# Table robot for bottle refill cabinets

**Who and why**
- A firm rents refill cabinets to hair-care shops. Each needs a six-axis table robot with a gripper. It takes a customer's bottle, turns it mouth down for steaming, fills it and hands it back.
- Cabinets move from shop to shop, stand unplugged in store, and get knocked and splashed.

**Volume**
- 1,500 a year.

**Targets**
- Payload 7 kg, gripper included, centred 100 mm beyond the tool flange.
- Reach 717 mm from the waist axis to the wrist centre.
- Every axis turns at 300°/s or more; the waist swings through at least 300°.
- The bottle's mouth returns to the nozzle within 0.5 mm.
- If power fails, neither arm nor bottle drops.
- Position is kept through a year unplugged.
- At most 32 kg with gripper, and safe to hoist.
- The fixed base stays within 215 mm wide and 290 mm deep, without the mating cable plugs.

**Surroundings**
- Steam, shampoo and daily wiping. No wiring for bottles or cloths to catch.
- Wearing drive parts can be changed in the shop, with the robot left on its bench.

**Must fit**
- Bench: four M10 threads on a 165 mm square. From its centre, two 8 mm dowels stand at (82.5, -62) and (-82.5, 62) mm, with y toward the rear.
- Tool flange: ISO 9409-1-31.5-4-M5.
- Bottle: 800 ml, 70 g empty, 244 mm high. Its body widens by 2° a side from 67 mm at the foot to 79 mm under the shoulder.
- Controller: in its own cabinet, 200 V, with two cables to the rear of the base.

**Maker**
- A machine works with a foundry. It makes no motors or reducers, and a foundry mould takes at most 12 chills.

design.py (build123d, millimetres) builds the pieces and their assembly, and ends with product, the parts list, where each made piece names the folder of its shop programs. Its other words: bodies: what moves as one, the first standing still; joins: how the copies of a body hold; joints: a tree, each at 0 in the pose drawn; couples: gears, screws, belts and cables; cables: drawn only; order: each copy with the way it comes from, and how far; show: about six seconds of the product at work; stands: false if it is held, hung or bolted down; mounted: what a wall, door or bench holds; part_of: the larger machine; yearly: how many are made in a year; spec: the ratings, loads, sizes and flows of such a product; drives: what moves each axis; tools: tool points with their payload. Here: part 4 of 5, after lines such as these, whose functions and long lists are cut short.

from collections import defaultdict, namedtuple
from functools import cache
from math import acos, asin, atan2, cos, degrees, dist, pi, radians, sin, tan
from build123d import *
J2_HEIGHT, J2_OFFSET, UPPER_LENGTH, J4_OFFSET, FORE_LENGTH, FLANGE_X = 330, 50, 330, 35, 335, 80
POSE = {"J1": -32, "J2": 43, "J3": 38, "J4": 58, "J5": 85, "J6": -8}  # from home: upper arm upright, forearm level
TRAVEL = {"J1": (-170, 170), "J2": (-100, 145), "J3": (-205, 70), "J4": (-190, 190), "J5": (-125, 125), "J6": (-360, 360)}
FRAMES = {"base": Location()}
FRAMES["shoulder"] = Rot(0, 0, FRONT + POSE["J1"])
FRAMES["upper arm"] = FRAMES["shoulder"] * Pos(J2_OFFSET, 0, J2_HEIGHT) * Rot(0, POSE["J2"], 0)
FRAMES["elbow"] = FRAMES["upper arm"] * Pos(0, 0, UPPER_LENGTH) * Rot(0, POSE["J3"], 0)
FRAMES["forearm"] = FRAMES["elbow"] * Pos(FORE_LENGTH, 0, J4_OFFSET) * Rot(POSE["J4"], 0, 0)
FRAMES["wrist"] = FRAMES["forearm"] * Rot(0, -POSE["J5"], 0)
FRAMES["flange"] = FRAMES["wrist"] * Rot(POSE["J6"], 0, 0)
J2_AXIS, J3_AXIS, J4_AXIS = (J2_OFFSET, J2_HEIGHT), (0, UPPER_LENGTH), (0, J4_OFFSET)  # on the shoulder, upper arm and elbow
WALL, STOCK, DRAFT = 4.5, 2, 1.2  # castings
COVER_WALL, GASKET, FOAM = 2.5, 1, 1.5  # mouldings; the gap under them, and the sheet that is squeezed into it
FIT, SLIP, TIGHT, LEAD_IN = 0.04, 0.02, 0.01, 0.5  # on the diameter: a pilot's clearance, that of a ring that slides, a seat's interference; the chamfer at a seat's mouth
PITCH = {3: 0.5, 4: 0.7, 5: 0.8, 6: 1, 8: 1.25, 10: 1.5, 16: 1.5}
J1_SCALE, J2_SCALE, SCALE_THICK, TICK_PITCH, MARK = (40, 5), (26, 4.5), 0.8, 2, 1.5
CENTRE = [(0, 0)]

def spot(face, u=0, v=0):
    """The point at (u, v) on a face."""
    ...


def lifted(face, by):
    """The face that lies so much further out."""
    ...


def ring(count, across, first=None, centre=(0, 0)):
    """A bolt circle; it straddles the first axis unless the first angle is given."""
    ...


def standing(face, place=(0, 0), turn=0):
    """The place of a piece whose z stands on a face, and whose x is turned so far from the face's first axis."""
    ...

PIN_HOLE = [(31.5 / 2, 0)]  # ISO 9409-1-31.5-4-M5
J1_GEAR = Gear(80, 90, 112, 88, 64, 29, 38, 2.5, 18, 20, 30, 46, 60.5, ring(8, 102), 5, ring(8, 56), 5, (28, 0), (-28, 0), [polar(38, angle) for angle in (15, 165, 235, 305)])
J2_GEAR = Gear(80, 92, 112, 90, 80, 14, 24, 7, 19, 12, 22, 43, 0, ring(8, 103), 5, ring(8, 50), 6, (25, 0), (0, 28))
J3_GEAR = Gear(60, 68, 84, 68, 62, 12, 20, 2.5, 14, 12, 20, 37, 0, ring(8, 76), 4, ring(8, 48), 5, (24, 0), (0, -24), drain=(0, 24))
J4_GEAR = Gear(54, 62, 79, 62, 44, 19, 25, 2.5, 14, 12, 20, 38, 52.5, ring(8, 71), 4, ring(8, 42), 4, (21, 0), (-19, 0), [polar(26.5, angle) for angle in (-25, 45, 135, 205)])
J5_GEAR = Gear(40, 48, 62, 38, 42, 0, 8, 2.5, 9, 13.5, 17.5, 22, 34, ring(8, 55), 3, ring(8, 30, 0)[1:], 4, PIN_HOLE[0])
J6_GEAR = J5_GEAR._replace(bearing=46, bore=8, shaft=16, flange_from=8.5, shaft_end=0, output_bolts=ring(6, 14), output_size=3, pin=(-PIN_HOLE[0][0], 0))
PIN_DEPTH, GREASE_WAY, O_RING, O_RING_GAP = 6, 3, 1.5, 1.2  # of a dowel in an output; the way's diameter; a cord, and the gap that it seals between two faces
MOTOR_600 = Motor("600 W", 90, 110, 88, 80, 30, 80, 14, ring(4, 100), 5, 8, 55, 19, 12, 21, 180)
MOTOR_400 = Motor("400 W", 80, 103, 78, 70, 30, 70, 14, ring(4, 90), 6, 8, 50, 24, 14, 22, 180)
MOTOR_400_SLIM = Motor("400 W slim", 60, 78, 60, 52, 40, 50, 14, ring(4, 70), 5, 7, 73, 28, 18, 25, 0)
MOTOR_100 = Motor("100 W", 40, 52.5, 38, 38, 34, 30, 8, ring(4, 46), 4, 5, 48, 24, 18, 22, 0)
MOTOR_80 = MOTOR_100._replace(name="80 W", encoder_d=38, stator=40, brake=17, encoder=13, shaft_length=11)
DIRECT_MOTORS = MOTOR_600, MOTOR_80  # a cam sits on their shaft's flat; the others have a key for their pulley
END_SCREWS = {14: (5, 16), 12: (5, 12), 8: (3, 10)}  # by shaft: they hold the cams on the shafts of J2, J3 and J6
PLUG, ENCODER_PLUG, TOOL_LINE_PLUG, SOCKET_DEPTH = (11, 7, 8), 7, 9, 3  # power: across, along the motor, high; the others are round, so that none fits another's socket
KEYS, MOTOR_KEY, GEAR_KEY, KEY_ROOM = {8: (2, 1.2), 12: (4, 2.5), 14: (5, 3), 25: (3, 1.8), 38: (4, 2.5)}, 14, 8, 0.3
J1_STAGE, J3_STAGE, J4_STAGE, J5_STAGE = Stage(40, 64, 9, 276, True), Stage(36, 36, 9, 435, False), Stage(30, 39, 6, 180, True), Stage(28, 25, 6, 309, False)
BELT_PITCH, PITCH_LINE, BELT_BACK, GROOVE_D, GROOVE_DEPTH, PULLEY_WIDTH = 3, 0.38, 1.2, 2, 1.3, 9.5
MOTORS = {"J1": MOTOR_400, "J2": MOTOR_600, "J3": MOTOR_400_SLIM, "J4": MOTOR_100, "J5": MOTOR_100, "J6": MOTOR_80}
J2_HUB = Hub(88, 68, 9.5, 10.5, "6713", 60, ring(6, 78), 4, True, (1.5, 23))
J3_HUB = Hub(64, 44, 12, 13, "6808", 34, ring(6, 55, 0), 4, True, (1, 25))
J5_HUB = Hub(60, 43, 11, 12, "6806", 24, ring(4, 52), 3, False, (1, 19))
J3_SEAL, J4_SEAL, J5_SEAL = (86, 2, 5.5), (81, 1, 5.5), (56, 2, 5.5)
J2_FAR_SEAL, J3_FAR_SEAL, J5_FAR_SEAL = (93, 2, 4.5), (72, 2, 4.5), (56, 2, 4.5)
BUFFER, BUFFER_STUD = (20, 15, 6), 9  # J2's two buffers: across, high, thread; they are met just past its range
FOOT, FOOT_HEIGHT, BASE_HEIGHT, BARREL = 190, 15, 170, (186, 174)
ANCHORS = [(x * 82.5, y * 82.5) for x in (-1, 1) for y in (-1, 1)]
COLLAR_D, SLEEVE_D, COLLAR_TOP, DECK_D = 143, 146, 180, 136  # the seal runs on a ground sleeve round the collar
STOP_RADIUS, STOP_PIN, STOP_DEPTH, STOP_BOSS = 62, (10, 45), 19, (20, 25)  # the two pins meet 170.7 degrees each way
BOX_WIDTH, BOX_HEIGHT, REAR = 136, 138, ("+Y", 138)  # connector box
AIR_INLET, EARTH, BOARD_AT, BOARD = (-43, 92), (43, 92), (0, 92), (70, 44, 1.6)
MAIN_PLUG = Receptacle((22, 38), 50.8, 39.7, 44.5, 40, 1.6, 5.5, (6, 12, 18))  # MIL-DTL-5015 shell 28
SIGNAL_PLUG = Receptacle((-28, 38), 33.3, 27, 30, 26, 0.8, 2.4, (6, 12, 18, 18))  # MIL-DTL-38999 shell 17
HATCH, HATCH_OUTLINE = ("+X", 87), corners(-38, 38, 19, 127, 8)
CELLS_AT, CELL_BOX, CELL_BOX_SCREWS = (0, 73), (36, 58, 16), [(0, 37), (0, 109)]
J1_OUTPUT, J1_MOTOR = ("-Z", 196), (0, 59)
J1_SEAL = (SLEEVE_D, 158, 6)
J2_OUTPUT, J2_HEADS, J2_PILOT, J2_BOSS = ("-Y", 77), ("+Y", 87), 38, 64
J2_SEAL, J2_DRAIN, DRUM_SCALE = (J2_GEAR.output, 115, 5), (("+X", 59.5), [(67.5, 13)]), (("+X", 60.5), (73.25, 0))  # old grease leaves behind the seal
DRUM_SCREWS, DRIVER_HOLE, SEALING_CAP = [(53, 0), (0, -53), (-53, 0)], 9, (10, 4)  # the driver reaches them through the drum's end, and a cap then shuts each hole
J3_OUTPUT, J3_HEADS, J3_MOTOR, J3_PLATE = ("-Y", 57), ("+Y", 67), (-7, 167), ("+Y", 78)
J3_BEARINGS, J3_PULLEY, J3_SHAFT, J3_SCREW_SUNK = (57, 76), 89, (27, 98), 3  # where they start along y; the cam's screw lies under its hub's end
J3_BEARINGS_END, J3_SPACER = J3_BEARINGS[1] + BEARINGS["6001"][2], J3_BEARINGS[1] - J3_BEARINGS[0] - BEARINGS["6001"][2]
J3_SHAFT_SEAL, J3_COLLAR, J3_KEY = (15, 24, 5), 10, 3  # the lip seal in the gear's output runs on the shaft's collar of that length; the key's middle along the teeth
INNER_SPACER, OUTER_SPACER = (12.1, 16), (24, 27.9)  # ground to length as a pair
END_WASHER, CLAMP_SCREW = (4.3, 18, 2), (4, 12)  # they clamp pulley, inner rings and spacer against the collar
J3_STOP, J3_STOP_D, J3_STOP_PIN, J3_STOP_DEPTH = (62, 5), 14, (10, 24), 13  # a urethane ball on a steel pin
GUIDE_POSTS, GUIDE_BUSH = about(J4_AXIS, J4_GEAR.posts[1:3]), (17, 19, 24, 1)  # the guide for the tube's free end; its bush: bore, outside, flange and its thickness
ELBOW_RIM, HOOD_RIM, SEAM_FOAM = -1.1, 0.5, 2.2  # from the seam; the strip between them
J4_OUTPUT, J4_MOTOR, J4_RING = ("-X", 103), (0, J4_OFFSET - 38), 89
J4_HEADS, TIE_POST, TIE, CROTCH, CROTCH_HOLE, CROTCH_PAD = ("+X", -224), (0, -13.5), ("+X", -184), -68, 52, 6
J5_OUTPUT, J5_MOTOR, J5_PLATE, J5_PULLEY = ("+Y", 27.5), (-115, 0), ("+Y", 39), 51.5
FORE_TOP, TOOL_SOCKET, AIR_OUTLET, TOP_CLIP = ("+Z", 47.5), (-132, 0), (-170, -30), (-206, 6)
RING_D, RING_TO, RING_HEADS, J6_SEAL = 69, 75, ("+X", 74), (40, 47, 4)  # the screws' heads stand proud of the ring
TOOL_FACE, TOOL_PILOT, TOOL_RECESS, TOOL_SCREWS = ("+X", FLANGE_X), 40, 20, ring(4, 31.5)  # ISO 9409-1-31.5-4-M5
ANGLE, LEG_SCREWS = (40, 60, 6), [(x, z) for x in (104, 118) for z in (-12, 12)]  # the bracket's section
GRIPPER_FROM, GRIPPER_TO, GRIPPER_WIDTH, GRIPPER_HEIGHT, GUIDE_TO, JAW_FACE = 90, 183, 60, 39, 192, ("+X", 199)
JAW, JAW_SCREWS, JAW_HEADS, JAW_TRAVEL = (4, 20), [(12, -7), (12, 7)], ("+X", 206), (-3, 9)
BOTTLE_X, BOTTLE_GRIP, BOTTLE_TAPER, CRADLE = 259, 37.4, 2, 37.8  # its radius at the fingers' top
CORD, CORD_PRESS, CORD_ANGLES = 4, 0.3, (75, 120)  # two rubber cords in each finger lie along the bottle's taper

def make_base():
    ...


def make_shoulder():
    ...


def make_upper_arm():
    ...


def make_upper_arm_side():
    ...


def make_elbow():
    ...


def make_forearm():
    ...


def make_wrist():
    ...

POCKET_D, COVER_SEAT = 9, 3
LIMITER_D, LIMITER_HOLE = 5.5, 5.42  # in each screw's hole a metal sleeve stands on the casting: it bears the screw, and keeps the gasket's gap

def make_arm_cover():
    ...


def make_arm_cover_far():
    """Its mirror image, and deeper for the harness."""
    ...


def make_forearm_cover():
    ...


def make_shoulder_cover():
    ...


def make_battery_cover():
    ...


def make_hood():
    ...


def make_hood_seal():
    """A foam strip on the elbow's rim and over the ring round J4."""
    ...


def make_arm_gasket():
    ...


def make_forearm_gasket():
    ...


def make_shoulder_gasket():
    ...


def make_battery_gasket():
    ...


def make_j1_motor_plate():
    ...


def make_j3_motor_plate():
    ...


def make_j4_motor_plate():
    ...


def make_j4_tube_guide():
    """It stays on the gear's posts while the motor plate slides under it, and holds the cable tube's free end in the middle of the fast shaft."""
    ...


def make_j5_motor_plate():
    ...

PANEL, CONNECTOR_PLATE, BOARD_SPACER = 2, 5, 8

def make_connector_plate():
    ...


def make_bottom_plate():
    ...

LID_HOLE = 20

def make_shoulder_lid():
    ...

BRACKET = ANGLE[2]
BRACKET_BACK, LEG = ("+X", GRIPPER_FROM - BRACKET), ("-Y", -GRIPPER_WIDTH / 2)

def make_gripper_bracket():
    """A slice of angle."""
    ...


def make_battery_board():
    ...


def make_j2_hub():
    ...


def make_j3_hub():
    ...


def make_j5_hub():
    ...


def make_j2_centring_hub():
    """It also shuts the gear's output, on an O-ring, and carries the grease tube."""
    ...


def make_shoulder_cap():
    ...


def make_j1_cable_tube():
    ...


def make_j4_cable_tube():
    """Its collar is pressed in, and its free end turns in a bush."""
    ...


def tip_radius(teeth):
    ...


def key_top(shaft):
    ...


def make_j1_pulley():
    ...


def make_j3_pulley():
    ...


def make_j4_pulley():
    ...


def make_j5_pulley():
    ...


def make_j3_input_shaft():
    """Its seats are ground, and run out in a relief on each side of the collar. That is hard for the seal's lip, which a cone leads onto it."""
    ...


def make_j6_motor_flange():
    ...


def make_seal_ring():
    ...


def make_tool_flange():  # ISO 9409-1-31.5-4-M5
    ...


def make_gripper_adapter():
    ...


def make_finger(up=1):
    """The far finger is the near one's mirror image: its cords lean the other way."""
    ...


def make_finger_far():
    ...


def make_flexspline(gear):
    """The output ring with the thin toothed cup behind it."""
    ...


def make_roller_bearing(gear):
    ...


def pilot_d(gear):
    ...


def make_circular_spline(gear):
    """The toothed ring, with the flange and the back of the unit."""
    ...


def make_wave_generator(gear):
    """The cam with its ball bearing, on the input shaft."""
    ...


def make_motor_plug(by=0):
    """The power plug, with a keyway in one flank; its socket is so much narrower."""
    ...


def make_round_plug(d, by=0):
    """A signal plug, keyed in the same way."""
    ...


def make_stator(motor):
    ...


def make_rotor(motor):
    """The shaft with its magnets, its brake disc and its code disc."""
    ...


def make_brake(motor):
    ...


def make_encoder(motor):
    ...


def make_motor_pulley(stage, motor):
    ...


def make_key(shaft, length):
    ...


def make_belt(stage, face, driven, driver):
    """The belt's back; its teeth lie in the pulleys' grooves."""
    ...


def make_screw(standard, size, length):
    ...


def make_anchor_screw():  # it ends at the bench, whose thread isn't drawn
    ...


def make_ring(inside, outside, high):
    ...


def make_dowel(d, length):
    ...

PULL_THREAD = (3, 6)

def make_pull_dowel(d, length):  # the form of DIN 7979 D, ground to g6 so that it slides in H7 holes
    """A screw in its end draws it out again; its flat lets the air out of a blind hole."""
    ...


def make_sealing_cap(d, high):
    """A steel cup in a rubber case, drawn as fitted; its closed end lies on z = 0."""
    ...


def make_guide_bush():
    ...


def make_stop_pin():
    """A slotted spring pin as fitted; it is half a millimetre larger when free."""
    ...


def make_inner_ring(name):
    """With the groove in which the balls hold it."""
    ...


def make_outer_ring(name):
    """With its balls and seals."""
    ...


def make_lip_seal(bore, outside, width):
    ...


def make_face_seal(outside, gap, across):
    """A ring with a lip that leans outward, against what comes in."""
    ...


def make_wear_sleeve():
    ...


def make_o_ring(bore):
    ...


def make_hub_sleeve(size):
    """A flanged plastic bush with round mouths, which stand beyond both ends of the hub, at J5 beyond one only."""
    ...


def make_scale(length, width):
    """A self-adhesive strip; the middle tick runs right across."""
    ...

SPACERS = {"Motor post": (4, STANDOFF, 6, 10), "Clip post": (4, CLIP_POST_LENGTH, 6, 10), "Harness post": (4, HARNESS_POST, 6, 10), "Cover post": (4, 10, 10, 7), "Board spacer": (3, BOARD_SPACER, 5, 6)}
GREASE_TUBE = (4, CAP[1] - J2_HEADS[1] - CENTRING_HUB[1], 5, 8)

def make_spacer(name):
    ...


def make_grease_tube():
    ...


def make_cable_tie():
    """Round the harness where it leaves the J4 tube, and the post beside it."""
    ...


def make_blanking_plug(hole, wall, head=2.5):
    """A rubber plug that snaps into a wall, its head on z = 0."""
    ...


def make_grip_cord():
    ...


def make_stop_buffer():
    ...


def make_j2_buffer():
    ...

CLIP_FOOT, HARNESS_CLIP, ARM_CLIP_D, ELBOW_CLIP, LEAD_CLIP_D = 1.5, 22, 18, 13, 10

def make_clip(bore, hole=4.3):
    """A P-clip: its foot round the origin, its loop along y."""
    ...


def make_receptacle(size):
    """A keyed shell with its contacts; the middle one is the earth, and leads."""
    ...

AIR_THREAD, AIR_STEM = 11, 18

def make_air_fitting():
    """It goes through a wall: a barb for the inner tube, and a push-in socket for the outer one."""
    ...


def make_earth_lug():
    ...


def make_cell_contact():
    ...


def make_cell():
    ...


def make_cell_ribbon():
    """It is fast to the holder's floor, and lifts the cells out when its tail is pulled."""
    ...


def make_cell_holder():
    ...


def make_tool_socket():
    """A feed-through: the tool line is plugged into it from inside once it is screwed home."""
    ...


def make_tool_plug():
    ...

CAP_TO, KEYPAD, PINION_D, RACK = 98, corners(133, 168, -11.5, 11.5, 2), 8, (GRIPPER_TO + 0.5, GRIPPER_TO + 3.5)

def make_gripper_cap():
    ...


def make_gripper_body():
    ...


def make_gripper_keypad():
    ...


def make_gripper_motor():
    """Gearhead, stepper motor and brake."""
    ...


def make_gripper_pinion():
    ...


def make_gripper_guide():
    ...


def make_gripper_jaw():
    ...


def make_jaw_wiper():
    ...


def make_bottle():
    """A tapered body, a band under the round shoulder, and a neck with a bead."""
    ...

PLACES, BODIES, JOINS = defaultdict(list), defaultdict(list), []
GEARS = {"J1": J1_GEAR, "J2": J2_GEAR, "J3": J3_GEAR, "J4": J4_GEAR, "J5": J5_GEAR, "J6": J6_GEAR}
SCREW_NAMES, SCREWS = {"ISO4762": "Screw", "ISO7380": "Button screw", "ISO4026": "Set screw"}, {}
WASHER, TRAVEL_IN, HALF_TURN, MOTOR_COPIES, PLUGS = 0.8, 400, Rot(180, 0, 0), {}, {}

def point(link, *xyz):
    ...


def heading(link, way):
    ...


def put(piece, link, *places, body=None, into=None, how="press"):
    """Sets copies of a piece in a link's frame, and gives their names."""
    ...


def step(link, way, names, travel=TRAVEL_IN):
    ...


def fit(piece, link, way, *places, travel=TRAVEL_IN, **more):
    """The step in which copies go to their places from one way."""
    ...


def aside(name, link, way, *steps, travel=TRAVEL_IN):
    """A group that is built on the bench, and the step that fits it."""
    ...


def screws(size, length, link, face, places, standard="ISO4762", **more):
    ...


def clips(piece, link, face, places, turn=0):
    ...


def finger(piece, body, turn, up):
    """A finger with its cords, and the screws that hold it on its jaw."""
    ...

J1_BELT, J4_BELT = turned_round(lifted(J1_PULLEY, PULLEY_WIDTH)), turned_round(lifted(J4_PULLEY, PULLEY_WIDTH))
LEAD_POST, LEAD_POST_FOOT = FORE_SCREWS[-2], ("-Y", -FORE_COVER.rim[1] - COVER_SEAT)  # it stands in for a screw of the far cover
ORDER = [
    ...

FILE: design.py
    *[{"put": put(piece, "base", standing(("+Z", level), (x, y))), "path": [[0, 0, 40], [5 * x, 5 * y * (y > 0), 0]]}
      for piece, level in (("Anchor washer", FOOT_HEIGHT), ("Anchor screw", FOOT_HEIGHT + 2)) for x, y in ANCHORS],
    # Gripper and bottle
    *aside("adapter", "flange", "+X",
           {"put": put("Gripper adapter", "flange", standing(TOOL_FACE))},
           fit("Dowel 5x16", "flange", "+X", standing(("+X", GRIPPER_FROM - 16), PIN_HOLE[0]), into="Gripper adapter-1")),
    fit("Gripper bracket", "flange", "+X"),
    screws(5, 16, "flange", ("+X", GRIPPER_FROM), TOOL_SCREWS, "ISO7380"),
    step("flange", "+X", [*[put(f"Gripper {part}", "flange")[0] for part in ("body", "cap", "keypad", "motor", "guide")], *put("Gripper pinion", "flange", body="pinion"),
                          *[put(part, "flange", turn, body=jaw)[0] for part in ("Gripper jaw", "Jaw wiper") for jaw, turn in (("near jaw", Location()), ("far jaw", HALF_TURN))]]),
    screws(4, 12, "flange", lifted(LEG, BRACKET), LEG_SCREWS, "ISO7380"),
    *finger("Finger", "near jaw", Location(), 1),
    *finger("Finger far", "far jaw", HALF_TURN, -1),
    *clips("Lead clip", "forearm", FORE_TOP, [TOP_CLIP], -90),
    fit("Tool plug", "forearm", "+Z", standing(FORE_TOP, TOOL_SOCKET)),
    fit("Cover post", "forearm", "-Y", standing(LEAD_POST_FOOT, LEAD_POST)),
    *clips("Lead clip", "forearm", lifted(LEAD_POST_FOOT, SPACERS["Cover post"][1]), [LEAD_POST], -90),
    fit("Bottle", "flange", "+Z", Pos(BOTTLE_X, 0, 0), body="bottle"),
]


def copies(name, piece):
    return [place * piece for place in PLACES[name]]


if __name__ == "__main__":
    assembly = Compound(children=[
        *copies("Base", make_base()),  # Base
        *copies("Stop pin", make_stop_pin()),  # Stop pin
        *copies("J1 wear sleeve", make_wear_sleeve()),  # J1 wear sleeve
        *copies("J1 circular spline", make_circular_spline(J1_GEAR)),  # J1 circular spline
        *copies("J1 roller bearing", make_roller_bearing(J1_GEAR)),  # J1 roller bearing
        *copies("J1 flexspline", make_flexspline(J1_GEAR)),  # J1 flexspline
        *copies("J1 wave generator", make_wave_generator(J1_GEAR)),  # J1 wave generator
        *copies("J1 O-ring", make_o_ring(J1_GEAR.back - 2 * O_RING)),  # J1 O-ring
        *copies("Key 4x4x8", make_key(J1_GEAR.shaft, GEAR_KEY)),  # Key 4x4x8
        *copies("J1 pulley", make_j1_pulley()),  # J1 pulley
        *copies("Motor post", make_spacer("Motor post")),  # Motor post
        *copies("Stator 400 W", make_stator(MOTOR_400)),  # Stator 400 W
        *copies("Brake 400 W", make_brake(MOTOR_400)),  # Brake 400 W
        *copies("Encoder 400 W", make_encoder(MOTOR_400)),  # Encoder 400 W
        *copies("Rotor 400 W", make_rotor(MOTOR_400)),  # Rotor 400 W
        *copies("Motor plug", make_motor_plug()),  # Motor plug
        *copies("Encoder plug", make_round_plug(ENCODER_PLUG)),  # Encoder plug
        *copies("Key 5x5x14", make_key(MOTOR_400.shaft, MOTOR_KEY)),  # Key 5x5x14
        *copies("J1 motor plate", make_j1_motor_plate()),  # J1 motor plate
        *copies("J1 motor pulley", make_motor_pulley(J1_STAGE, MOTORS["J1"])),  # J1 motor pulley
        *copies("J1 belt", make_belt(J1_STAGE, J1_BELT, (0, 0), J1_MOTOR)),  # J1 belt
        *copies("Washer M4", make_ring(4.3, 9, WASHER)),  # Washer M4
        *copies("Clip post", make_spacer("Clip post")),  # Clip post
        *copies("J1 cable tube", make_j1_cable_tube()),  # J1 cable tube
        *copies("Shoulder", make_shoulder()),  # Shoulder
        *copies("J1 lip seal", make_lip_seal(*J1_SEAL)),  # J1 lip seal
        *copies("J2 buffer", make_j2_buffer()),  # J2 buffer
        *copies("Shoulder lid", make_shoulder_lid()),  # Shoulder lid
        *copies("Lid plug", make_blanking_plug(LID_HOLE, PANEL)),  # Lid plug
        *copies("Upper arm", make_upper_arm()),  # Upper arm
        *copies("Bearing 6001 inner", make_inner_ring("6001")),  # Bearing 6001 inner
        *copies("Bearing 6001 outer", make_outer_ring("6001")),  # Bearing 6001 outer
        *copies("Stator 600 W", make_stator(MOTOR_600)),  # Stator 600 W
        *copies("Brake 600 W", make_brake(MOTOR_600)),  # Brake 600 W
        *copies("Encoder 600 W", make_encoder(MOTOR_600)),  # Encoder 600 W
        *copies("Rotor 600 W", make_rotor(MOTOR_600)),  # Rotor 600 W
        *copies("J2 circular spline", make_circular_spline(J2_GEAR)),  # J2 circular spline
        *copies("J2 roller bearing", make_roller_bearing(J2_GEAR)),  # J2 roller bearing
        *copies("J2 flexspline", make_flexspline(J2_GEAR)),  # J2 flexspline
        *copies("J2 wave generator", make_wave_generator(J2_GEAR)),  # J2 wave generator
        *copies("J2 O-ring", make_o_ring(J2_GEAR.back - 2 * O_RING)),  # J2 O-ring
        *copies("J2 lip seal", make_lip_seal(*J2_SEAL)),  # J2 lip seal
        *copies("Elbow", make_elbow()),  # Elbow
        *copies("J4 circular spline", make_circular_spline(J4_GEAR)),  # J4 circular spline
        *copies("J4 roller bearing", make_roller_bearing(J4_GEAR)),  # J4 roller bearing
        *copies("J4 flexspline", make_flexspline(J4_GEAR)),  # J4 flexspline
        *copies("J4 wave generator", make_wave_generator(J4_GEAR)),  # J4 wave generator
        *copies("J4 O-ring", make_o_ring(J4_GEAR.back - 2 * O_RING)),  # J4 O-ring
        *copies("J4 face seal", make_face_seal(*J4_SEAL)),  # J4 face seal
        *copies("Key 3x3x8", make_key(J4_GEAR.shaft, GEAR_KEY)),  # Key 3x3x8
        *copies("Key 2x2x14", make_key(MOTOR_100.shaft, MOTOR_KEY)),  # Key 2x2x14
        *copies("J4 pulley", make_j4_pulley()),  # J4 pulley
        *copies("Stator 100 W", make_stator(MOTOR_100)),  # Stator 100 W
        *copies("Brake 100 W", make_brake(MOTOR_100)),  # Brake 100 W
        *copies("Encoder 100 W", make_encoder(MOTOR_100)),  # Encoder 100 W
        *copies("Rotor 100 W", make_rotor(MOTOR_100)),  # Rotor 100 W
        *copies("J4 motor plate", make_j4_motor_plate()),  # J4 motor plate
        *copies("J4 tube guide", make_j4_tube_guide()),  # J4 tube guide
        *copies("Guide bush", make_guide_bush()),  # Guide bush
        *copies("J4 motor pulley", make_motor_pulley(J4_STAGE, MOTORS["J4"])),  # J4 motor pulley
        *copies("J4 belt", make_belt(J4_STAGE, J4_BELT, J4_AXIS, J4_MOTOR)),  # J4 belt
        *copies("Harness post", make_spacer("Harness post")),  # Harness post
        *copies("J3 circular spline", make_circular_spline(J3_GEAR)),  # J3 circular spline
        *copies("J3 roller bearing", make_roller_bearing(J3_GEAR)),  # J3 roller bearing
        *copies("J3 flexspline", make_flexspline(J3_GEAR)),  # J3 flexspline
        *copies("J3 wave generator", make_wave_generator(J3_GEAR)),  # J3 wave generator
        *copies("J3 O-ring", make_o_ring(J3_GEAR.back - 2 * O_RING)),  # J3 O-ring
        *copies("J3 input shaft", make_j3_input_shaft()),  # J3 input shaft
        *copies("Inner spacer", make_ring(*INNER_SPACER, J3_SPACER)),  # Inner spacer
        *copies("Outer spacer", make_ring(*OUTER_SPACER, J3_SPACER)),  # Outer spacer
        *copies("J3 lip seal", make_lip_seal(*J3_SHAFT_SEAL)),  # J3 lip seal
        *copies("End washer", make_ring(*END_WASHER)),  # End washer
        *copies("J3 far seal", make_face_seal(*J3_FAR_SEAL)),  # J3 far seal
        *copies("J3 face seal", make_face_seal(*J3_SEAL)),  # J3 face seal
        *copies("Dowel 10x24", make_dowel(*J3_STOP_PIN)),  # Dowel 10x24
        *copies("Stop buffer", make_stop_buffer()),  # Stop buffer
        *copies("Bearing 6808 inner", make_inner_ring("6808")),  # Bearing 6808 inner
        *copies("Bearing 6808 outer", make_outer_ring("6808")),  # Bearing 6808 outer
        *copies("J3 pulley", make_j3_pulley()),  # J3 pulley
        *copies("Stator 400 W slim", make_stator(MOTOR_400_SLIM)),  # Stator 400 W slim
        *copies("Brake 400 W slim", make_brake(MOTOR_400_SLIM)),  # Brake 400 W slim
        *copies("Encoder 400 W slim", make_encoder(MOTOR_400_SLIM)),  # Encoder 400 W slim
        *copies("Rotor 400 W slim", make_rotor(MOTOR_400_SLIM)),  # Rotor 400 W slim
        *copies("J3 motor plate", make_j3_motor_plate()),  # J3 motor plate
        *copies("J3 motor pulley", make_motor_pulley(J3_STAGE, MOTORS["J3"])),  # J3 motor pulley
        *copies("J3 belt", make_belt(J3_STAGE, ("+Y", J3_PULLEY), J3_AXIS, J3_MOTOR)),  # J3 belt
        *copies("Dowel 5x16", make_dowel(5, 16)),  # Dowel 5x16
        *copies("Upper arm side", make_upper_arm_side()),  # Upper arm side
        *copies("J3 hub", make_j3_hub()),  # J3 hub
        *copies("J3 hub sleeve", make_hub_sleeve(J3_HUB)),  # J3 hub sleeve
        *copies("Sealing cap", make_sealing_cap(*SEALING_CAP)),  # Sealing cap
        *copies("Bearing 6713 inner", make_inner_ring("6713")),  # Bearing 6713 inner
        *copies("Bearing 6713 outer", make_outer_ring("6713")),  # Bearing 6713 outer
        *copies("J2 far seal", make_face_seal(*J2_FAR_SEAL)),  # J2 far seal
        *copies("J2 hub", make_j2_hub()),  # J2 hub
        *copies("J2 hub sleeve", make_hub_sleeve(J2_HUB)),  # J2 hub sleeve
        *copies("Pull dowel 5x16", make_pull_dowel(5 - SLIP, 16)),  # Pull dowel 5x16
        *copies("J2 centring hub", make_j2_centring_hub()),  # J2 centring hub
        *copies("Hub O-ring", make_o_ring(J2_PILOT - 2 * O_RING)),  # Hub O-ring
        *copies("Grease tube", make_grease_tube()),  # Grease tube
        *copies("J4 cable tube", make_j4_cable_tube()),  # J4 cable tube
        *copies("Forearm", make_forearm()),  # Forearm
        *copies("Forearm plug", make_blanking_plug(CROTCH_HOLE, WALL, CROTCH_PAD)),  # Forearm plug
        *copies("Wrist", make_wrist()),  # Wrist
        *copies("J5 face seal", make_face_seal(*J5_SEAL)),  # J5 face seal
        *copies("J5 far seal", make_face_seal(*J5_FAR_SEAL)),  # J5 far seal
        *copies("J5 O-ring", make_o_ring(J5_GEAR.bearing - 2 * O_RING)),  # J5 O-ring
        *copies("J5 circular spline", make_circular_spline(J5_GEAR)),  # J5 circular spline
        *copies("J5 roller bearing", make_roller_bearing(J5_GEAR)),  # J5 roller bearing
        *copies("J5 flexspline", make_flexspline(J5_GEAR)),  # J5 flexspline
        *copies("J5 wave generator", make_wave_generator(J5_GEAR)),  # J5 wave generator
        *copies("Dowel 5x10", make_dowel(5, 10)),  # Dowel 5x10
        *copies("J5 hub", make_j5_hub()),  # J5 hub
        *copies("J5 hub sleeve", make_hub_sleeve(J5_HUB)),  # J5 hub sleeve
        *copies("Bearing 6806 inner", make_inner_ring("6806")),  # Bearing 6806 inner
        *copies("Bearing 6806 outer", make_outer_ring("6806")),  # Bearing 6806 outer
        *copies("Key 2x2x8", make_key(J5_GEAR.shaft, GEAR_KEY)),  # Key 2x2x8
        *copies("J5 pulley", make_j5_pulley()),  # J5 pulley
        *copies("J5 motor plate", make_j5_motor_plate()),  # J5 motor plate
        *copies("J5 motor pulley", make_motor_pulley(J5_STAGE, MOTORS["J5"])),  # J5 motor pulley
        *copies("J5 belt", make_belt(J5_STAGE, ("+Y", J5_PULLEY), (0, 0), J5_MOTOR)),  # J5 belt
        *copies("Tool socket", make_tool_socket()),  # Tool socket
        *copies("Tool line plug", make_round_plug(TOOL_LINE_PLUG)),  # Tool line plug
        *copies("Air fitting", make_air_fitting()),  # Air fitting
        *copies("Stator 80 W", make_stator(MOTOR_80)),  # Stator 80 W
        *copies("Brake 80 W", make_brake(MOTOR_80)),  # Brake 80 W
        *copies("Encoder 80 W", make_encoder(MOTOR_80)),  # Encoder 80 W
        *copies("Rotor 80 W", make_rotor(MOTOR_80)),  # Rotor 80 W
        *copies("J6 motor flange", make_j6_motor_flange()),  # J6 motor flange
        *copies("J6 circular spline", make_circular_spline(J6_GEAR)),  # J6 circular spline
        *copies("J6 roller bearing", make_roller_bearing(J6_GEAR)),  # J6 roller bearing
        *copies("J6 flexspline", make_flexspline(J6_GEAR)),  # J6 flexspline
        *copies("J6 wave generator", make_wave_generator(J6_GEAR)),  # J6 wave generator
        *copies("J6 O-ring", make_o_ring(J6_GEAR.back - 2 * O_RING)),  # J6 O-ring
        *copies("Tool flange", make_tool_flange()),  # Tool flange
        *copies("Seal ring", make_seal_ring()),  # Seal ring
        *copies("Ring O-ring", make_o_ring(J6_GEAR.flange)),  # Ring O-ring
        *copies("J6 lip seal", make_lip_seal(*J6_SEAL)),  # J6 lip seal
        *copies("Harness clip", make_clip(HARNESS_CLIP)),  # Harness clip
        *copies("Earth lug", make_earth_lug()),  # Earth lug
        *copies("Earth washer", make_ring(4.3, 9, WASHER)),  # Earth washer
        *copies("Arm clip", make_clip(ARM_CLIP_D)),  # Arm clip
        *copies("Elbow clip", make_clip(ELBOW_CLIP)),  # Elbow clip
        *copies("Cable tie", make_cable_tie()),  # Cable tie
        *copies("Lead clip", make_clip(LEAD_CLIP_D)),  # Lead clip
        *copies("Connector plate", make_connector_plate()),  # Connector plate
        *copies("Board spacer", make_spacer("Board spacer")),  # Board spacer
        *copies("Battery board", make_battery_board()),  # Battery board
        *copies("Main connector", make_receptacle(MAIN_PLUG)),  # Main connector
        *copies("Signal connector", make_receptacle(SIGNAL_PLUG)),  # Signal connector
        *copies("Bottom plate", make_bottom_plate()),  # Bottom plate
        *copies("Cell holder", make_cell_holder()),  # Cell holder
        *copies("Cell ribbon", make_cell_ribbon()),  # Cell ribbon
        *copies("Cell contact", make_cell_contact()),  # Cell contact
        *copies("Cell", make_cell()),  # Cell
        *copies("Battery gasket", make_battery_gasket()),  # Battery gasket
        *copies("Battery cover", make_battery_cover()),  # Battery cover
        *copies("Cover sleeve", make_ring(4.3, LIMITER_D, GASKET + COVER_SEAT)),  # Cover sleeve
        *copies("Shoulder gasket", make_shoulder_gasket()),  # Shoulder gasket
        *copies("Shoulder cover", make_shoulder_cover()),  # Shoulder cover
        *copies("Shoulder cap", make_shoulder_cap()),  # Shoulder cap
        *copies("Cap plug", make_screw("ISO7380", 4, 10)),  # Cap plug
        *copies("Arm gasket", make_arm_gasket()),  # Arm gasket
        *copies("Arm cover", make_arm_cover()),  # Arm cover
        *copies("Arm cover far", make_arm_cover_far()),  # Arm cover far
        *copies("Hood seal", make_hood_seal()),  # Hood seal
        *copies("Hood", make_hood()),  # Hood
        *copies("Hood sleeve", make_ring(4.3, LIMITER_D, COVER_WALL)),  # Hood sleeve
        *copies("Forearm gasket", make_forearm_gasket()),  # Forearm gasket
        *copies("Forearm cover", make_forearm_cover()),  # Forearm cover
        *copies("J1 scale", make_scale(*J1_SCALE)),  # J1 scale
        *copies("J2 scale", make_scale(*J2_SCALE)),  # J2 scale
        *copies("Anchor washer", make_ring(10.5, 20, 2)),  # Anchor washer
        *copies("Anchor screw", make_anchor_screw()),  # Anchor screw
        *copies("Gripper adapter", make_gripper_adapter()),  # Gripper adapter
        *copies("Gripper bracket", make_gripper_bracket()),  # Gripper bracket
        *copies("Gripper body", make_gripper_body()),  # Gripper body
        *copies("Gripper cap", make_gripper_cap()),  # Gripper cap
        *copies("Gripper keypad", make_gripper_keypad()),  # Gripper keypad

        *copies("Gripper motor", make_gripper_motor()),  # Gripper motor
        *copies("Gripper guide", make_gripper_guide()),  # Gripper guide
        *copies("Gripper pinion", make_gripper_pinion()),  # Gripper pinion
        *copies("Gripper jaw", make_gripper_jaw()),  # Gripper jaw
        *copies("Jaw wiper", make_jaw_wiper()),  # Jaw wiper
        *copies("Finger", make_finger()),  # Finger
        *copies("Finger far", make_finger_far()),  # Finger far
        *copies("Grip cord", make_grip_cord()),  # Grip cord
        *copies("Tool plug", make_tool_plug()),  # Tool plug
        *copies("Cover post", make_spacer("Cover post")),  # Cover post
        *copies("Bottle", make_bottle()),  # Bottle
        *copies("Set screw M3x3", make_screw("ISO4026", 3, 3)),  # Set screw M3x3
        *copies("Set screw M3x4", make_screw("ISO4026", 3, 4)),  # Set screw M3x4
        *copies("Set screw M3x6", make_screw("ISO4026", 3, 6)),  # Set screw M3x6
        *copies("Set screw M4x8", make_screw("ISO4026", 4, 8)),  # Set screw M4x8
        *copies("Screw M3x6", make_screw("ISO4762", 3, 6)),  # Screw M3x6
        *copies("Screw M3x10", make_screw("ISO4762", 3, 10)),  # Screw M3x10
        *copies("Screw M3x12", make_screw("ISO4762", 3, 12)),  # Screw M3x12
        *copies("Screw M3x35", make_screw("ISO4762", 3, 35)),  # Screw M3x35
        *copies("Screw M4x6", make_screw("ISO4762", 4, 6)),  # Screw M4x6
        *copies("Screw M4x10", make_screw("ISO4762", 4, 10)),  # Screw M4x10
        *copies("Screw M4x12", make_screw("ISO4762", 4, 12)),  # Screw M4x12
        *copies("Screw M4x16", make_screw("ISO4762", 4, 16)),  # Screw M4x16
        *copies("Screw M5x12", make_screw("ISO4762", 5, 12)),  # Screw M5x12
        *copies("Screw M5x16", make_screw("ISO4762", 5, 16)),  # Screw M5x16
        *copies("Screw M5x20", make_screw("ISO4762", 5, 20)),  # Screw M5x20
        *copies("Screw M6x14", make_screw("ISO4762", 6, 14)),  # Screw M6x14
        *copies("Screw M6x30", make_screw("ISO4762", 6, 30)),  # Screw M6x30
        *copies("Button screw M3x6", make_screw("ISO7380", 3, 6)),  # Button screw M3x6
        *copies("Button screw M3x8", make_screw("ISO7380", 3, 8)),  # Button screw M3x8
        *copies("Button screw M3x10", make_screw("ISO7380", 3, 10)),  # Button screw M3x10
        *copies("Button screw M4x5", make_screw("ISO7380", 4, 5)),  # Button screw M4x5
        *copies("Button screw M4x6", make_screw("ISO7380", 4, 6)),  # Button screw M4x6
        *copies("Button screw M4x8", make_screw("ISO7380", 4, 8)),  # Button screw M4x8
        *copies("Button screw M4x10", make_screw("ISO7380", 4, 10)),  # Button screw M4x10
        *copies("Button screw M4x12", make_screw("ISO7380", 4, 12)),  # Button screw M4x12
        *copies("Button screw M5x12", make_screw("ISO7380", 5, 12)),  # Button screw M5x12
        *copies("Button screw M5x16", make_screw("ISO7380", 5, 16)),  # Button screw M5x16
    ])

# ---------------------------------------------------------------- pieces
WHITE, STAINLESS = "#f1f0ec", "stainless steel"
MADE = [  # material, finish, pieces
    ("aluminium A356", WHITE + " paint", "Base, Shoulder, Upper arm, Upper arm side, Elbow, Forearm, Wrist"),  # the foundry's T6 heat treatment has no step
    ("ABS", WHITE + " plastic", "Arm cover, Arm cover far, Forearm cover, Shoulder cover, Battery cover, Hood"),
    ("foam", "light grey rubber", "Arm gasket, Forearm gasket, Shoulder gasket, Battery gasket"),  # closed-cell EPDM
    ("mild steel S235", "zinc steel", "J1 motor plate, J3 motor plate, J4 motor plate, J4 tube guide, J5 motor plate, Bottom plate"),
    ("mild steel S235", WHITE + " paint", "Shoulder lid"),
    ("aluminium 5052-H32", WHITE + " paint", "Connector plate"),
    ("aluminium 6061-T6", WHITE + " paint", "Shoulder cap"),
    ("aluminium 6061-T6", "aluminium", "J2 hub, J3 hub, J5 hub, J2 centring hub, J6 motor flange, J1 pulley, J3 pulley, J4 pulley, J5 pulley, Gripper adapter, Gripper bracket"),
    ("stainless steel 303", STAINLESS, "Seal ring, Tool flange"),
    ("steel C45", "steel", "J3 input shaft"),
    ("acetal (POM)", "#e9e7df plastic", "J1 cable tube, J4 cable tube, Finger, Finger far"),
    ("FR4", "green", "Battery board"),
]
PIECES = {name: {"folder": name.lower().replace(" ", "_"), "material": material, "finish": finish} for material, finish, names in MADE for name in names.split(", ")}


def bought(name, what, material, finish, grams, **more):
    PIECES[name] = {"bought": what, "material": material, "finish": finish, "grams": grams, **more}


def threads(face, places, size, depth, male=False, pitch=None):
    return [{"male": male, "d": size, "pitch": pitch or PITCH[size], "from": list(spot(face, *p)), "to": list(spot(lifted(face, -depth), *p))} for p in places]


RATIOS, STAGES = {"J1": 50, "J2": 80, "J3": 80, "J4": 50, "J5": 80, "J6": 50}, {"J1": J1_STAGE, "J3": J3_STAGE, "J4": J4_STAGE, "J5": J5_STAGE}
GEAR_GRAMS = {"J1": (25, 610, 150, 940, 300), "J2": (32, 690, 140, 600, 350), "J3": (25, 280, 60, 280, 210), "J4": (17, 220, 60, 400, 130), "J5": (17, 90, 20, 160, 50), "J6": (17, 90, 20, 150, 50)}
for joint, (size, *grams) in GEAR_GRAMS.items():
    gear = GEARS[joint]
    unit = f"strain wave reducer {size}-{RATIOS[joint]}, {'long' if gear.posts else 'short'} cup, with crossed roller bearing, {'hollow shaft' if gear.posts else 'input shaft' if gear.shaft_end else f'bore {gear.bore}'}"
    bought(f"{joint} flexspline", unit, "steel", "steel", grams[0], threads=threads(("-Z", 0), gear.output_bolts, gear.output_size, gear.width - 1))
    bought(f"{joint} roller bearing", unit, "steel", "steel", grams[1])
    bought(f"{joint} circular spline", unit, "steel", "blackened steel", grams[2], threads=threads(("+Z", gear.length), [(u, -v) for u, v in gear.posts], 4, 8))
    bought(f"{joint} wave generator", unit, "steel", "steel", grams[3])
    PIECES[f"{joint} O-ring"] = {"bought": f"ORING {pilot_d(gear) - 3}x1.5", "material": "rubber NBR"}
for name, bore in (("Hub O-ring", J2_PILOT - 3), ("Ring O-ring", J6_GEAR.flange)):
    PIECES[name] = {"bought": f"ORING {bore}x1.5", "material": "rubber NBR"}
for motor, grams in ((MOTOR_600, (1350, 450, 430, 40)), (MOTOR_400, (1000, 350, 380, 40)), (MOTOR_400_SLIM, (950, 330, 300, 50)), (MOTOR_100, (300, 100, 140, 40)), (MOTOR_80, (260, 85, 105, 35))):
    for part, finish, mass in zip(("Stator", "Rotor", "Brake", "Encoder"), ("black paint", "steel", "dark grey paint", "#c0281e plastic"), grams):
        bought(f"{part} {motor.name}", f"AC servomotor 200 V {motor.name}, frame {motor.frame}, with 24 V brake and absolute encoder", "steel", finish, mass)
for motor in DIRECT_MOTORS:
    size, length = END_SCREWS[motor.shaft]
    PIECES[f"Rotor {motor.name}"]["threads"] = threads(("+Z", motor.shaft_length), CENTRE, size, length - 2)
for joint, stage in STAGES.items():
    tip, shaft = tip_radius(stage.driver), MOTORS[joint].shaft
    bought(f"{joint} motor pulley", f"pulley HTD 3M with {'one flange' if stage.facing else 'flanges'}, {stage.driver} teeth, bore {shaft} with keyway", "aluminium", "aluminium", round(stage.driver ** 2 / 60),
           threads=threads(("+X", tip), [(0, PULLEY_WIDTH / 2)], 3, tip - key_top(shaft)))
    bought(f"{joint} belt", f"timing belt HTD {stage.length}-3M-{stage.width}", "rubber", "black rubber", round(stage.length * stage.width / 400))
for name, grams in {"6713": (28, 40), "6808": (14, 19), "6806": (11, 15), "6001": (8, 14)}.items():
    for half, mass in zip(("inner", "outer"), grams):
        bought(f"Bearing {name} {half}", f"sealed ball bearing {name}-2RS", "steel", "steel", mass)
# The long screws inside carry the joints, and are of alloy steel, 12.9 or 10.9. The short ones, and all that stand in the steam, are stainless, A4-80.
IN_THE_STEAM = "Screw M3x12", "Screw M3x35", "Button screw M4x12", "Button screw M5x16"
for name, (standard, size, length) in SCREWS.items():
    alloy = (standard == "ISO4026" or length >= 10 + 2 * (size > 3)) and name not in IN_THE_STEAM
    PIECES[name] = {"bought": f"{standard} M{size}x{length}", **({"finish": "blackened steel"} if alloy else {"material": STAINLESS, "finish": STAINLESS})}
for name, what in {"Dowel 5x10": "ISO2338 5x10", "Dowel 10x24": "ISO2338 10x24", "Washer M4": "ISO7089 M4"}.items():
    PIECES[name] = {"bought": what}
for name, what in {"Dowel 5x16": "ISO2338 5x16", "Earth washer": "ISO7089 M4", "Anchor washer": "ISO7089 M10"}.items():
    PIECES[name] = {"bought": what, "material": STAINLESS, "finish": STAINLESS}
PIECES["Cap plug"] = {"bought": "ISO7380 M4x10", "finish": "blackened steel"}
PIECES["Screw M4x6"]["finish"] = "blackened steel"  # J2's two grease plugs are black
for width, length in ((2, GEAR_KEY), (3, GEAR_KEY), (4, GEAR_KEY), (2, MOTOR_KEY), (5, MOTOR_KEY)):
    bought(f"Key {width}x{width}x{length}", f"parallel key DIN 6885 A, {width} x {width} x {length}", "steel C45", "steel", round(width ** 2 * length / 140, 1))
bought("Stop pin", "slotted spring pin ISO 8752, %d x %d" % STOP_PIN, "spring steel", "blackened steel", 17)
bought("Anchor screw", "socket cap screw M10 into the bench", STAINLESS, STAINLESS, 30, hosted=True, threads=threads(("+Z", 0), CENTRE, 10, FOOT_HEIGHT + 2, True))
for (name, (size, length, stud, depth)), grams in zip(SPACERS.items(), (6, 29, 16, 3, 1.6)):
    bought(name, f"hexagon spacer M{size} x {length}, male and female", *((STAINLESS, STAINLESS) if name == "Cover post" else ("steel", "zinc steel")), grams,
           threads=threads(("+Z", 0), CENTRE, size, stud, True) + threads(("+Z", length), CENTRE, size, depth))
size, length, stud, depth = GREASE_TUBE
bought("Grease tube", f"grease extension M{size} x {length}, male and female", "brass", "brass", 4, threads=threads(("+Z", 0), CENTRE, size, stud, True) + threads(("+Z", length), CENTRE, size, depth))
for name, length in (("Cover sleeve", GASKET + COVER_SEAT), ("Hood sleeve", COVER_WALL)):
    bought(name, f"compression limiter for M4, {LIMITER_D} x {length}", STAINLESS, STAINLESS, round(0.075 * length, 2))
bought("Motor plug", "keyed latching plug for motor and brake, 6 poles, 250 V 12 A", "PA6", "black plastic", 2)
bought("Encoder plug", f"keyed latching round plug {ENCODER_PLUG}, 6 poles and screen, 30 V 1 A", "PA6", "grey plastic", 1)
bought("Tool line plug", f"keyed latching round plug {TOOL_LINE_PLUG}, 12 poles, 30 V 2 A", "PA6", "black plastic", 1)
bought("J1 wear sleeve", f"hardened and ground shaft sleeve {COLLAR_D} x {SLEEVE_D} x {COLLAR_TOP - BASE_HEIGHT}", "stainless steel 420", STAINLESS, 52)
bought("J1 lip seal", "radial lip seal %d x %d x %d" % J1_SEAL, "rubber NBR", "black rubber", 18)
bought("J2 lip seal", "radial lip seal %d x %d x %d" % J2_SEAL, "rubber NBR", "black rubber", 14)
bought("J3 lip seal", "radial lip seal %d x %d x %d" % J3_SHAFT_SEAL, "rubber FKM", "black rubber", 1.5)  # its lip runs at 4.4 m/s
for name, (outside, _, across) in {"J3 face": J3_SEAL, "J4 face": J4_SEAL, "J5 face": J5_SEAL, "J2 far": J2_FAR_SEAL, "J3 far": J3_FAR_SEAL, "J5 far": J5_FAR_SEAL}.items():
    bought(f"{name} seal", f"axial lip seal {outside - 2 * across:g} x {outside}", "rubber NBR", "black rubber", round(outside / 25))
for joint, size, grams in (("J2", J2_HUB, 8), ("J3", J3_HUB, 3), ("J5", J5_HUB, 2)):
    bought(f"{joint} hub sleeve", f"flanged plastic bush {size.bore - 2 * size.sleeve[0]:g} x {size.bore}", "PA6", "white plastic", grams)
bought("Guide bush", "flanged plastic plain bearing %d x %d" % GUIDE_BUSH[:2], "PA6", "white plastic", 0.5)
bought("Sealing cap", "rubber-cased sealing cap %d x %d" % SEALING_CAP, "rubber NBR", "black rubber", 0.3)
bought("Pull dowel 5x16", f"dowel pin 5 g6 x 16, form DIN 7979 D, with pulling thread M{PULL_THREAD[0]} and vent flat", "steel", "steel", 2, threads=threads(("+Z", 16), CENTRE, *PULL_THREAD))
for name, size, grams in (("Inner spacer", INNER_SPACER, 7), ("Outer spacer", OUTER_SPACER, 14)):
    bought(name, "ground bearing spacer %g x %g x %d" % (*size, J3_SPACER), "steel", "steel", grams)
bought("End washer", "shaft end washer %g x %d x %d" % END_WASHER, "steel", "blackened steel", 4)
for joint, (length, width) in (("J1", J1_SCALE), ("J2", J2_SCALE)):
    bought(f"{joint} scale", f"self-adhesive engraved scale {length} x {width}", "aluminium", "dark grey paint", round(length / 100, 1))
bought("J6 lip seal", "radial lip seal %d x %d x %d" % J6_SEAL, "rubber NBR", "black rubber", 2)
bought("Lid plug", f"blanking grommet {LID_HOLE}", "rubber", "light grey rubber", 2)
bought("Forearm plug", f"blanking grommet {CROTCH_HOLE} with a buffer head", "rubber", "light grey rubber", 14)
bought("Stop buffer", f"urethane ball cap {J3_STOP_D} for a pin of {J3_STOP_PIN[0]}", "TPU", "black rubber", 1)
bought("J2 buffer", "urethane buffer %d x %d, 90 Shore A, with M%d stud" % BUFFER, "TPU", WHITE + " rubber", 9, threads=threads(("+Z", 0), CENTRE, BUFFER[2], BUFFER_STUD, True))
bought("Harness clip", f"cable P-clip {HARNESS_CLIP}", "PA6", "black plastic", 2)
bought("Arm clip", f"cable P-clip {ARM_CLIP_D}", "PA6", "black plastic", 1.8)
bought("Elbow clip", f"cable P-clip {ELBOW_CLIP}", "PA6", "black plastic", 1.5)
bought("Lead clip", f"cable P-clip {LEAD_CLIP_D}", "PA6", "white plastic", 1)
bought("Cable tie", "cable tie 3.6 wide", "PA6", "black plastic", 0.4, flexible=True)
bought("Hood seal", f"self-adhesive closed-cell foam strip 3.5 x {SEAM_FOAM}", "foam", "light grey rubber", 0.7)
bought("Grip cord", f"round rubber cord {CORD}, cut to length", "rubber EPDM", "#e9e7df rubber", 0.4)
bought("Main connector", f"keyed flange receptacle for motors and brakes, {1 + sum(MAIN_PLUG.rings)} crimp contacts with leading earth, 500 V 13 A", "aluminium", "dark grey paint", 110)
bought("Signal connector", f"keyed screened flange receptacle for encoders and tool, {1 + sum(SIGNAL_PLUG.rings)} crimp contacts, 50 V 3 A", "aluminium", "dark grey paint", 35)
bought("Air fitting", "bulkhead air fitting M5 with sealing ring, push-in and barb for 4 mm tube", "brass", "chrome", 6, threads=threads(("+Z", 0), CENTRE, 5, AIR_THREAD, True))
bought("Earth lug", "ring terminal M4 for the earth wire", "copper", "zinc steel", 1)
bought("Cell", "primary cell ER14505, 3.6 V", "steel", "dark grey plastic", 18)
bought("Cell holder", "panel holder with two bays of size 14505 and a pull ribbon", "ABS", "black plastic", 18)
bought("Cell contact", PIECES["Cell holder"]["bought"], "phosphor bronze", "chrome", 0.35, flexible=True)
bought("Cell ribbon", PIECES["Cell holder"]["bought"], "fabric", "red plastic", 0.1, flexible=True)
bought("Tool socket", "round feed-through socket M16, 12 poles, 24 V 2 A", "brass", "chrome", 20, threads=threads(("+Z", 0), CENTRE, 16, 8, True))
bought("Tool plug", "angled round plug M16, 12 poles, 24 V 2 A", "brass", "chrome", 45)
for part, finish, grams in (("body", "#9fa8ad paint", 230), ("cap", "dark grey paint", 40), ("keypad", "black plastic", 3), ("motor", "black paint", 300), ("guide", "black paint", 110), ("pinion", "steel", 60), ("jaw", "blackened steel", 30)):
    bought(f"Gripper {part}", "electric gripper 24 V 1 A 100 N, stepper motor with brake, planetary gearhead and rack set, stroke 24", "aluminium" if part in ("body", "cap") else "steel", finish, grams)
bought("Jaw wiper", PIECES["Gripper jaw"]["bought"], "PA6", "#a01c20 plastic", 1)
PIECES["Gripper body"]["threads"], PIECES["Gripper jaw"]["threads"] = threads(LEG, LEG_SCREWS, 4, 7), threads(JAW_FACE, JAW_SCREWS, 3, 6)
bought("Bottle", "shampoo bottle 800 ml", "HDPE", "#e4e2d8 plastic", 70, prop=True)
JOINS += [["Tool plug-1", "Tool socket-1", "press"]]


# ---------------------------------------------------------------- axes and drives
def hinge(name, on, moves, link, way, place=(0, 0), **more):
    return {"name": name, "type": "hinge", "on": on, "moves": moves, "at": point(link, *spot((way, 0), *place)), "axis": heading(link, way), **more}


# Each axis runs through its whole range; the controller bars the poses in which two axes together would bring links onto each other or the bench.
LINKS = list(FRAMES)
AXES = dict(zip(POSE, ("+Z", "+Y", "+Y", "+X", "-Y", "+X")))
JOINTS = [hinge(joint, on, moves, moves, AXES[joint], range=[end - POSE[joint] for end in TRAVEL[joint]]) for joint, on, moves in zip(POSE, LINKS, LINKS[1:])]
# Each fast shaft: the link that carries it, the gear's axis and the motor's on that link.
SHAFTS = {"J1": ("base", (0, 0), J1_MOTOR), "J2": ("upper arm", None, (0, 0)), "J3": ("upper arm", J3_AXIS, J3_MOTOR),
          "J4": ("elbow", J4_AXIS, J4_MOTOR), "J5": ("forearm", (0, 0), J5_MOTOR), "J6": ("wrist", None, (0, 0))}
TURNS = {**{joint: -ratio for joint, ratio in RATIOS.items()}, "J2": RATIOS["J2"], "J3": RATIOS["J3"] + 1}  # J2 and J3 carry their gear's housing
COUPLES = []
for joint, (link, gear_axis, motor_axis) in SHAFTS.items():
    fast = f"{joint} input" if gear_axis else f"{joint} rotor"
    JOINTS.append(hinge(f"{joint} rotor", link, f"{joint} rotor", link, AXES[joint], motor_axis))
    COUPLES.append({"follows": fast, "drive": joint, "ratio": TURNS[joint], "unit": True, "between": [f"{joint} wave generator-1", f"{joint} circular spline-1" if joint == "J3" else f"{joint} flexspline-1"]})
    if gear_axis:
        JOINTS.append(hinge(fast, link, fast, link, AXES[joint], gear_axis))
        COUPLES.append({"follows": f"{joint} rotor", "drive": fast, "between": [f"{joint} motor pulley-1", f"{joint} pulley-1"], "belt": f"{joint} belt-1"})
JOINTS += [{"name": name, "type": "slide", "on": "flange", "moves": jaw, "at": point("flange", GUIDE_TO, 0, 0), "axis": heading("flange", way), "range": list(JAW_TRAVEL)}
           for name, jaw, way in (("grip", "near jaw", "+Y"), ("far grip", "far jaw", "-Y"))]
JOINTS.append({"name": "bottle", "type": "slide", "on": "flange", "moves": "bottle", "at": point("flange", BOTTLE_X, 0, 0), "axis": heading("flange", "+Z"), "range": [0, 120], "loose": True})
JOINTS.append(hinge("pinion", "flange", "pinion", "flange", "-X"))
COUPLES += [{"follows": "pinion", "drive": "grip", "ratio": degrees(2 / PINION_D), "unit": True, "between": ["Gripper pinion-1", "Gripper jaw-1"]},
            {"follows": "far grip", "drive": "pinion", "ratio": radians(PINION_D / 2), "unit": True, "between": ["Gripper jaw-2", "Gripper pinion-1"]}]
# Rated and peak torque, and speed. Torque: 1.91, 1.27, 0.32 or 0.255 N m from the motor (three times that at peak) x belt x gear x 0.8, but no more than the gear bears:
# short cups bear 117 / 213 N m in size 32-80, 60 / 96 in 25-80, 19 / 29 in 17-80 and 18 / 23 in 17-50.
LOAD_OFFSET = 100  # of the rated load from the flange
RATINGS = {"J1": (72, 127, 450), "J2": (117, 213, 360), "J3": (60, 96, 415), "J4": (16.6, 44, 550), "J5": (18.3, 29, 545), "J6": (10.2, 23, 780)}
DRIVES = [{"joint": joint, "by": MOTOR_COPIES[joint][:2], "rated": rated, "peak": peak, "speed": speed, "brake": True} for joint, (rated, peak, speed) in RATINGS.items()]
DRIVES.append({"joint": "grip", "by": ["Gripper motor-1", "Gripper pinion-1"], "rated": 100, "peak": 120, "speed": 45, "brake": True})  # both fingers together: 0.1 N m x 5 x 0.8 on the pinion

# ---------------------------------------------------------------- harness
# The controller's cabinet is left out; its two cables end at the rear of the base.
# Main connector, 37 contacts: 6 x (3 phases, earth, 2 for the brake), and the leading earth.
#   Motors: one amplifier each, 3 x 200 V; rated / peak 3.8 / 11 A (J2), 2.6 / 8 A (J1, J3), 0.9 / 3 A (J4, J5), 0.8 / 2.5 A (J6).
#   Brakes: 24 V from the controller's brake outputs, 0.3 A each. They close without current.
#   Each motor has six single ETFE cores of fine strands, without a sheath: 0.5 mm2 (1.3 across) for J1 to J3, 0.25 mm2 (1.05 across) for J4 to J6.
#   Earth: 1.5 mm2 from the leading contact to the plate and to the base's own screw, and on from lug to lug through shoulder, upper arm, elbow and forearm;
#          the wrist through its motor. The base has a second earth screw outside.
# Signal connector, 55 contacts: 6 x (5 V, 0 V, data pair, screen), 12 for the tool, and 3 from the battery board; 10 are spare.
#   Encoders: 5 V, 0.15 A each, and serial data to the amplifiers; three single ETFE pairs of 0.08 mm2 each, the data pair in a wound screen, the third for the back-up.
#   Back-up: two 3.6 V cells, 0.2 mA in all, each through its own fuse and diode on the battery board; plus and return join the six back-up pairs behind the connector,
#            and the third wire reports the voltage.
#   Gripper: 24 V, 1 A, and its inputs and outputs, through the tool line (12 single cores of 0.14 mm2, 0.8 across) and the outer lead; its driver is built in, and its brake holds without current.
# The stop buttons are on the cabinet and the pendant: their two channels open the amplifiers' contactors and the brake rail.
# Air: 5 bar in a PU tube, from the base to the forearm, spare.
# A station is a link, a point on it and a heading. The cores lie loose and greased in a woven sleeve, and cross each joint on the axis; a clip or tie on every link gives each joint a run of its own.
# Free runs: J1 360 mm, J2 332, J3 282 and J4 391, so that none twists more than 490 degrees a metre. That shears the skin of the thickest motor core by 0.6 %.
# They are laid untwisted with each axis in the middle of its range. The cores to one plug are drawn as one strand, without their twist, the sleeve and the small ties at each motor
INNER = ring(6, 8, 0)  # places across the bundle, round the tool line; only these go on through J4
OUTER = [(8, 0), (6, 3.5), (-6, 3.5), (-8, 0), (-6, -3.5), (6, -3.5)]  # on two sides only, so that the bundle is 20 x 11 and passes the J2 encoder flat
TRUNK = [
    ("base", (0, 76, 21.7), "-Y"), ("base", (0, 7, 21.7), "-Y"), ("base", (0, -22, 49), (0, -1, 8)), ("base", (0, 0, 115), "+Z"),
    ("shoulder", (0, 0, 199), "+Z"), ("shoulder", (-3, -19, 222), (-1, -6, 1)), ("shoulder", (6, -49, 216), (9, -9, -1)), ("shoulder", (23, -97.8, 272), "+Z"), ("shoulder", (29, -104, 308), (8, -1, 7)),
    ("upper arm", (-1, -73, 1), (0, 3, 2)), ("upper arm", (-1, -58, 25), (0, 2, 3)), ("upper arm", (-2, -52, 48), (0, 1, 10)), ("upper arm", (-10, -60, 126), (0, -3, 7)), ("upper arm", (-2, -90.3, 240), "+Z"),
    # J3's slack: a turn round its axis, under the far cover
    ("upper arm", (18, -96, 309), (2, 1, 9)), ("upper arm", (-13, -102, 353), (-10, 1, -3)), ("upper arm", (-26, -97, 332), (2, 3, -9)), ("upper arm", (-7, -85, 319), (4, 2, 1)),
    ("elbow", (-3, -43, 4), (-3, 8, 3)), ("elbow", (-16.8, -32.5, 39), "+Z"),
    # J4's slack: a loop under the hood, from which the bundle runs straight into the tube
    ("elbow", (0, -29, 70), (5, 1, 1)), ("elbow", (29, 0, 67), (1, 7, 0)), ("elbow", (2, 37, 62), (-5, 2, 0)), ("elbow", (-39, 13, 47), (2, -10, -5)),
    ("elbow", (-17, 0, J4_OFFSET), "+X"), ("elbow", (34, 0, J4_OFFSET), "+X"), ("forearm", (-179, 0, 0), "+X"),
]
POWER, WRIST_POWER, SIGNAL, TOOL, AIR, EARTH_WIRE = (3.9, "black plastic"), (3.2, "black plastic"), (3.4, "grey plastic"), (3.3, "black plastic"), (4, "blue plastic"), (2.6, "green plastic")
EARTH_SLOT, PLUG_BACK = INNER[0], REAR[1] - 12


def laid(stations, slot=(0, 0)):
    """Stations as a cable's points; slot is its place across the bundle."""
    points, across, before = [], Vector(1, 0, 0), None
    for link, at, way in stations:
        ahead = Vector(heading(link, way)).normalized()
        if before:
            across -= (before + ahead) * (across.dot(ahead) / (1 + before.dot(ahead)))
        beside = across * slot[0] + ahead.cross(across) * slot[1]
        points.append([link, [round(c, 2) for c in Vector(point(link, *at)) + beside], [round(c, 3) for c in ahead]])
        before = ahead
    return points


def cable(kind, link, *stations, bundled=()):
    """A cable that leaves the bundle, or starts by itself, and goes on along one link."""
    return {"d": kind[0], "finish": kind[1], "through": [*bundled, *[laid([station if station[2:] else (link, *station)])[0] for station in stations]]}


def plug_end(joint, which):
    plug = Plane(PLUGS[joint][which])
    return SHAFTS[joint][0], tuple(plug.origin + plug.z_dir * PLUG[2]), tuple(-plug.z_dir)


def from_connector(receptacle, slot=(0, 0)):
    return laid([("base", (receptacle.at[0], PLUG_BACK, receptacle.at[1]), "-Y")], slot)


def motor_cable(joint, which, slot, stations, *tail):
    """The power (0) or encoder (1) cable of a motor, which follows the trunk for so many stations."""
    kind = SIGNAL if which else POWER if MOTORS[joint].frame > 40 else WRIST_POWER
    return cable(kind, "forearm" if joint == "J6" else SHAFTS[joint][0], *tail, plug_end(joint, which), bundled=from_connector((MAIN_PLUG, SIGNAL_PLUG)[which], slot) + laid(TRUNK[:stations], slot))


def lug_end(number, leaving=False):
    """The mouth of an earth lug, in the order of assembly."""
    link = next(body for body, names in BODIES.items() if f"Earth lug-{number}" in names)
    lug = Plane(FRAMES[link].inverse() * PLACES["Earth lug"][number - 1])
    return link, tuple(lug.from_local_coords((0, 15, 2.2))), tuple(lug.y_dir * (1 if leaving else -1))


def earth_wire(number, first, last, out=(), into=()):
    """From one lug to the next, along the trunk between two stations."""
    start, end = lug_end(number, True), lug_end(number + 1)
    return cable(EARTH_WIRE, end[0], *into, end, bundled=cable(EARTH_WIRE, start[0], start, *out)["through"] + laid(TRUNK, EARTH_SLOT)[first:last + 1])


def board_wire(pin, finish):
    """From the board to the signal connector."""
    x, z = SIGNAL_PLUG.at[0] + 3 * (1 - pin), BOARD_AT[1] + 2 - 2 * pin
    return cable((1.5, finish), "base", ((-24, 121, z), "-Y"), ((x, 106 + 2 * pin, 70), "-Z"), ((x, PLUG_BACK, 49), "+Y"))


def cell_wire(pin, contact):
    """From the tab of a cell's contact to its pin on the board."""
    z, minus = BOARD_AT[1] + 3 - 2 * pin, contact.Z < CELLS_AT[1]
    return cable((1.5, "black plastic" if minus else "red plastic"), "base", ((HATCH[1] - CELL_BOX[2], contact.Y, contact.Z), "-X"), *[((57, contact.Y - 5, 64), "+Z")] * minus,
                 ((57, 30, z + 3), "+Y"), ((51, 99, z + 2), (-1, 10, 0)), ((36, 109, z), "-X"), ((24, 121, z), "+Y"))


CABLES = [
    motor_cable("J1", 0, (13, -6), 0, ((53, 95, 46), (4, -5, 4)), ((59, 72, 57), (-1, -3, 1))),
    motor_cable("J1", 1, (-10, 0), 0, ((-40, 78, 40), (2, -9, 1))),
    motor_cable("J2", 0, OUTER[3], 12, ((24, -47, 87), (1, 2, 10)), ((11, -30, 103), (-10, 9, -1)), ((-3, -21, 81), (-1, -2, -8))),
    motor_cable("J2", 1, OUTER[1], 11, ((-25, -50, 37), "-X"), ((-43, -52, -2), "-Z"), ((-13, -49, -37), (7, 0, 1))),
    motor_cable("J3", 0, OUTER[5], 12),
    motor_cable("J3", 1, OUTER[0], 12),
    motor_cable("J4", 0, OUTER[2], 18, ((-7, -44, -6), (-5, 7, 1))),
    motor_cable("J4", 1, OUTER[4], 18, ((-8, -48, -3), (-5, 7, 1)), ((-27, -36, -3), (-5, 1, 0))),
    motor_cable("J5", 0, INNER[2], len(TRUNK)),
    motor_cable("J5", 1, INNER[1], len(TRUNK)),
    # Under the far forearm cover the J6 pair makes a turn round the J5 axis, which opens and closes as the wrist swings.
    motor_cable("J6", 0, INNER[3], len(TRUNK), ((-133, -24, 25), (4, -3, 0)), ((-56, -47.5, 20), "+X"), ((0, -49, 25), (7, 0, -1)), ((25, -52, 0), "-Z"),
                ((0, -57, -24), (-7, -2, 2)), ((-12, -56, -7), (-1, 3, 10)), ((-6, -45, 4), (7, 10, 1))),
    motor_cable("J6", 1, INNER[4], len(TRUNK), ((-126, -45, 24), (7, -4, -1)), ((-56, -51.5, 20), "+X"), ((0, -51, 20), (7, 0, -1)), ((20, -50, 0), "-Z"),
                ((0, -50, -25), (-6, 0, -1)), ((-38, -56, -6), (1, -1, 9)), ((-12, -56, 10), (9, 5, -3))),
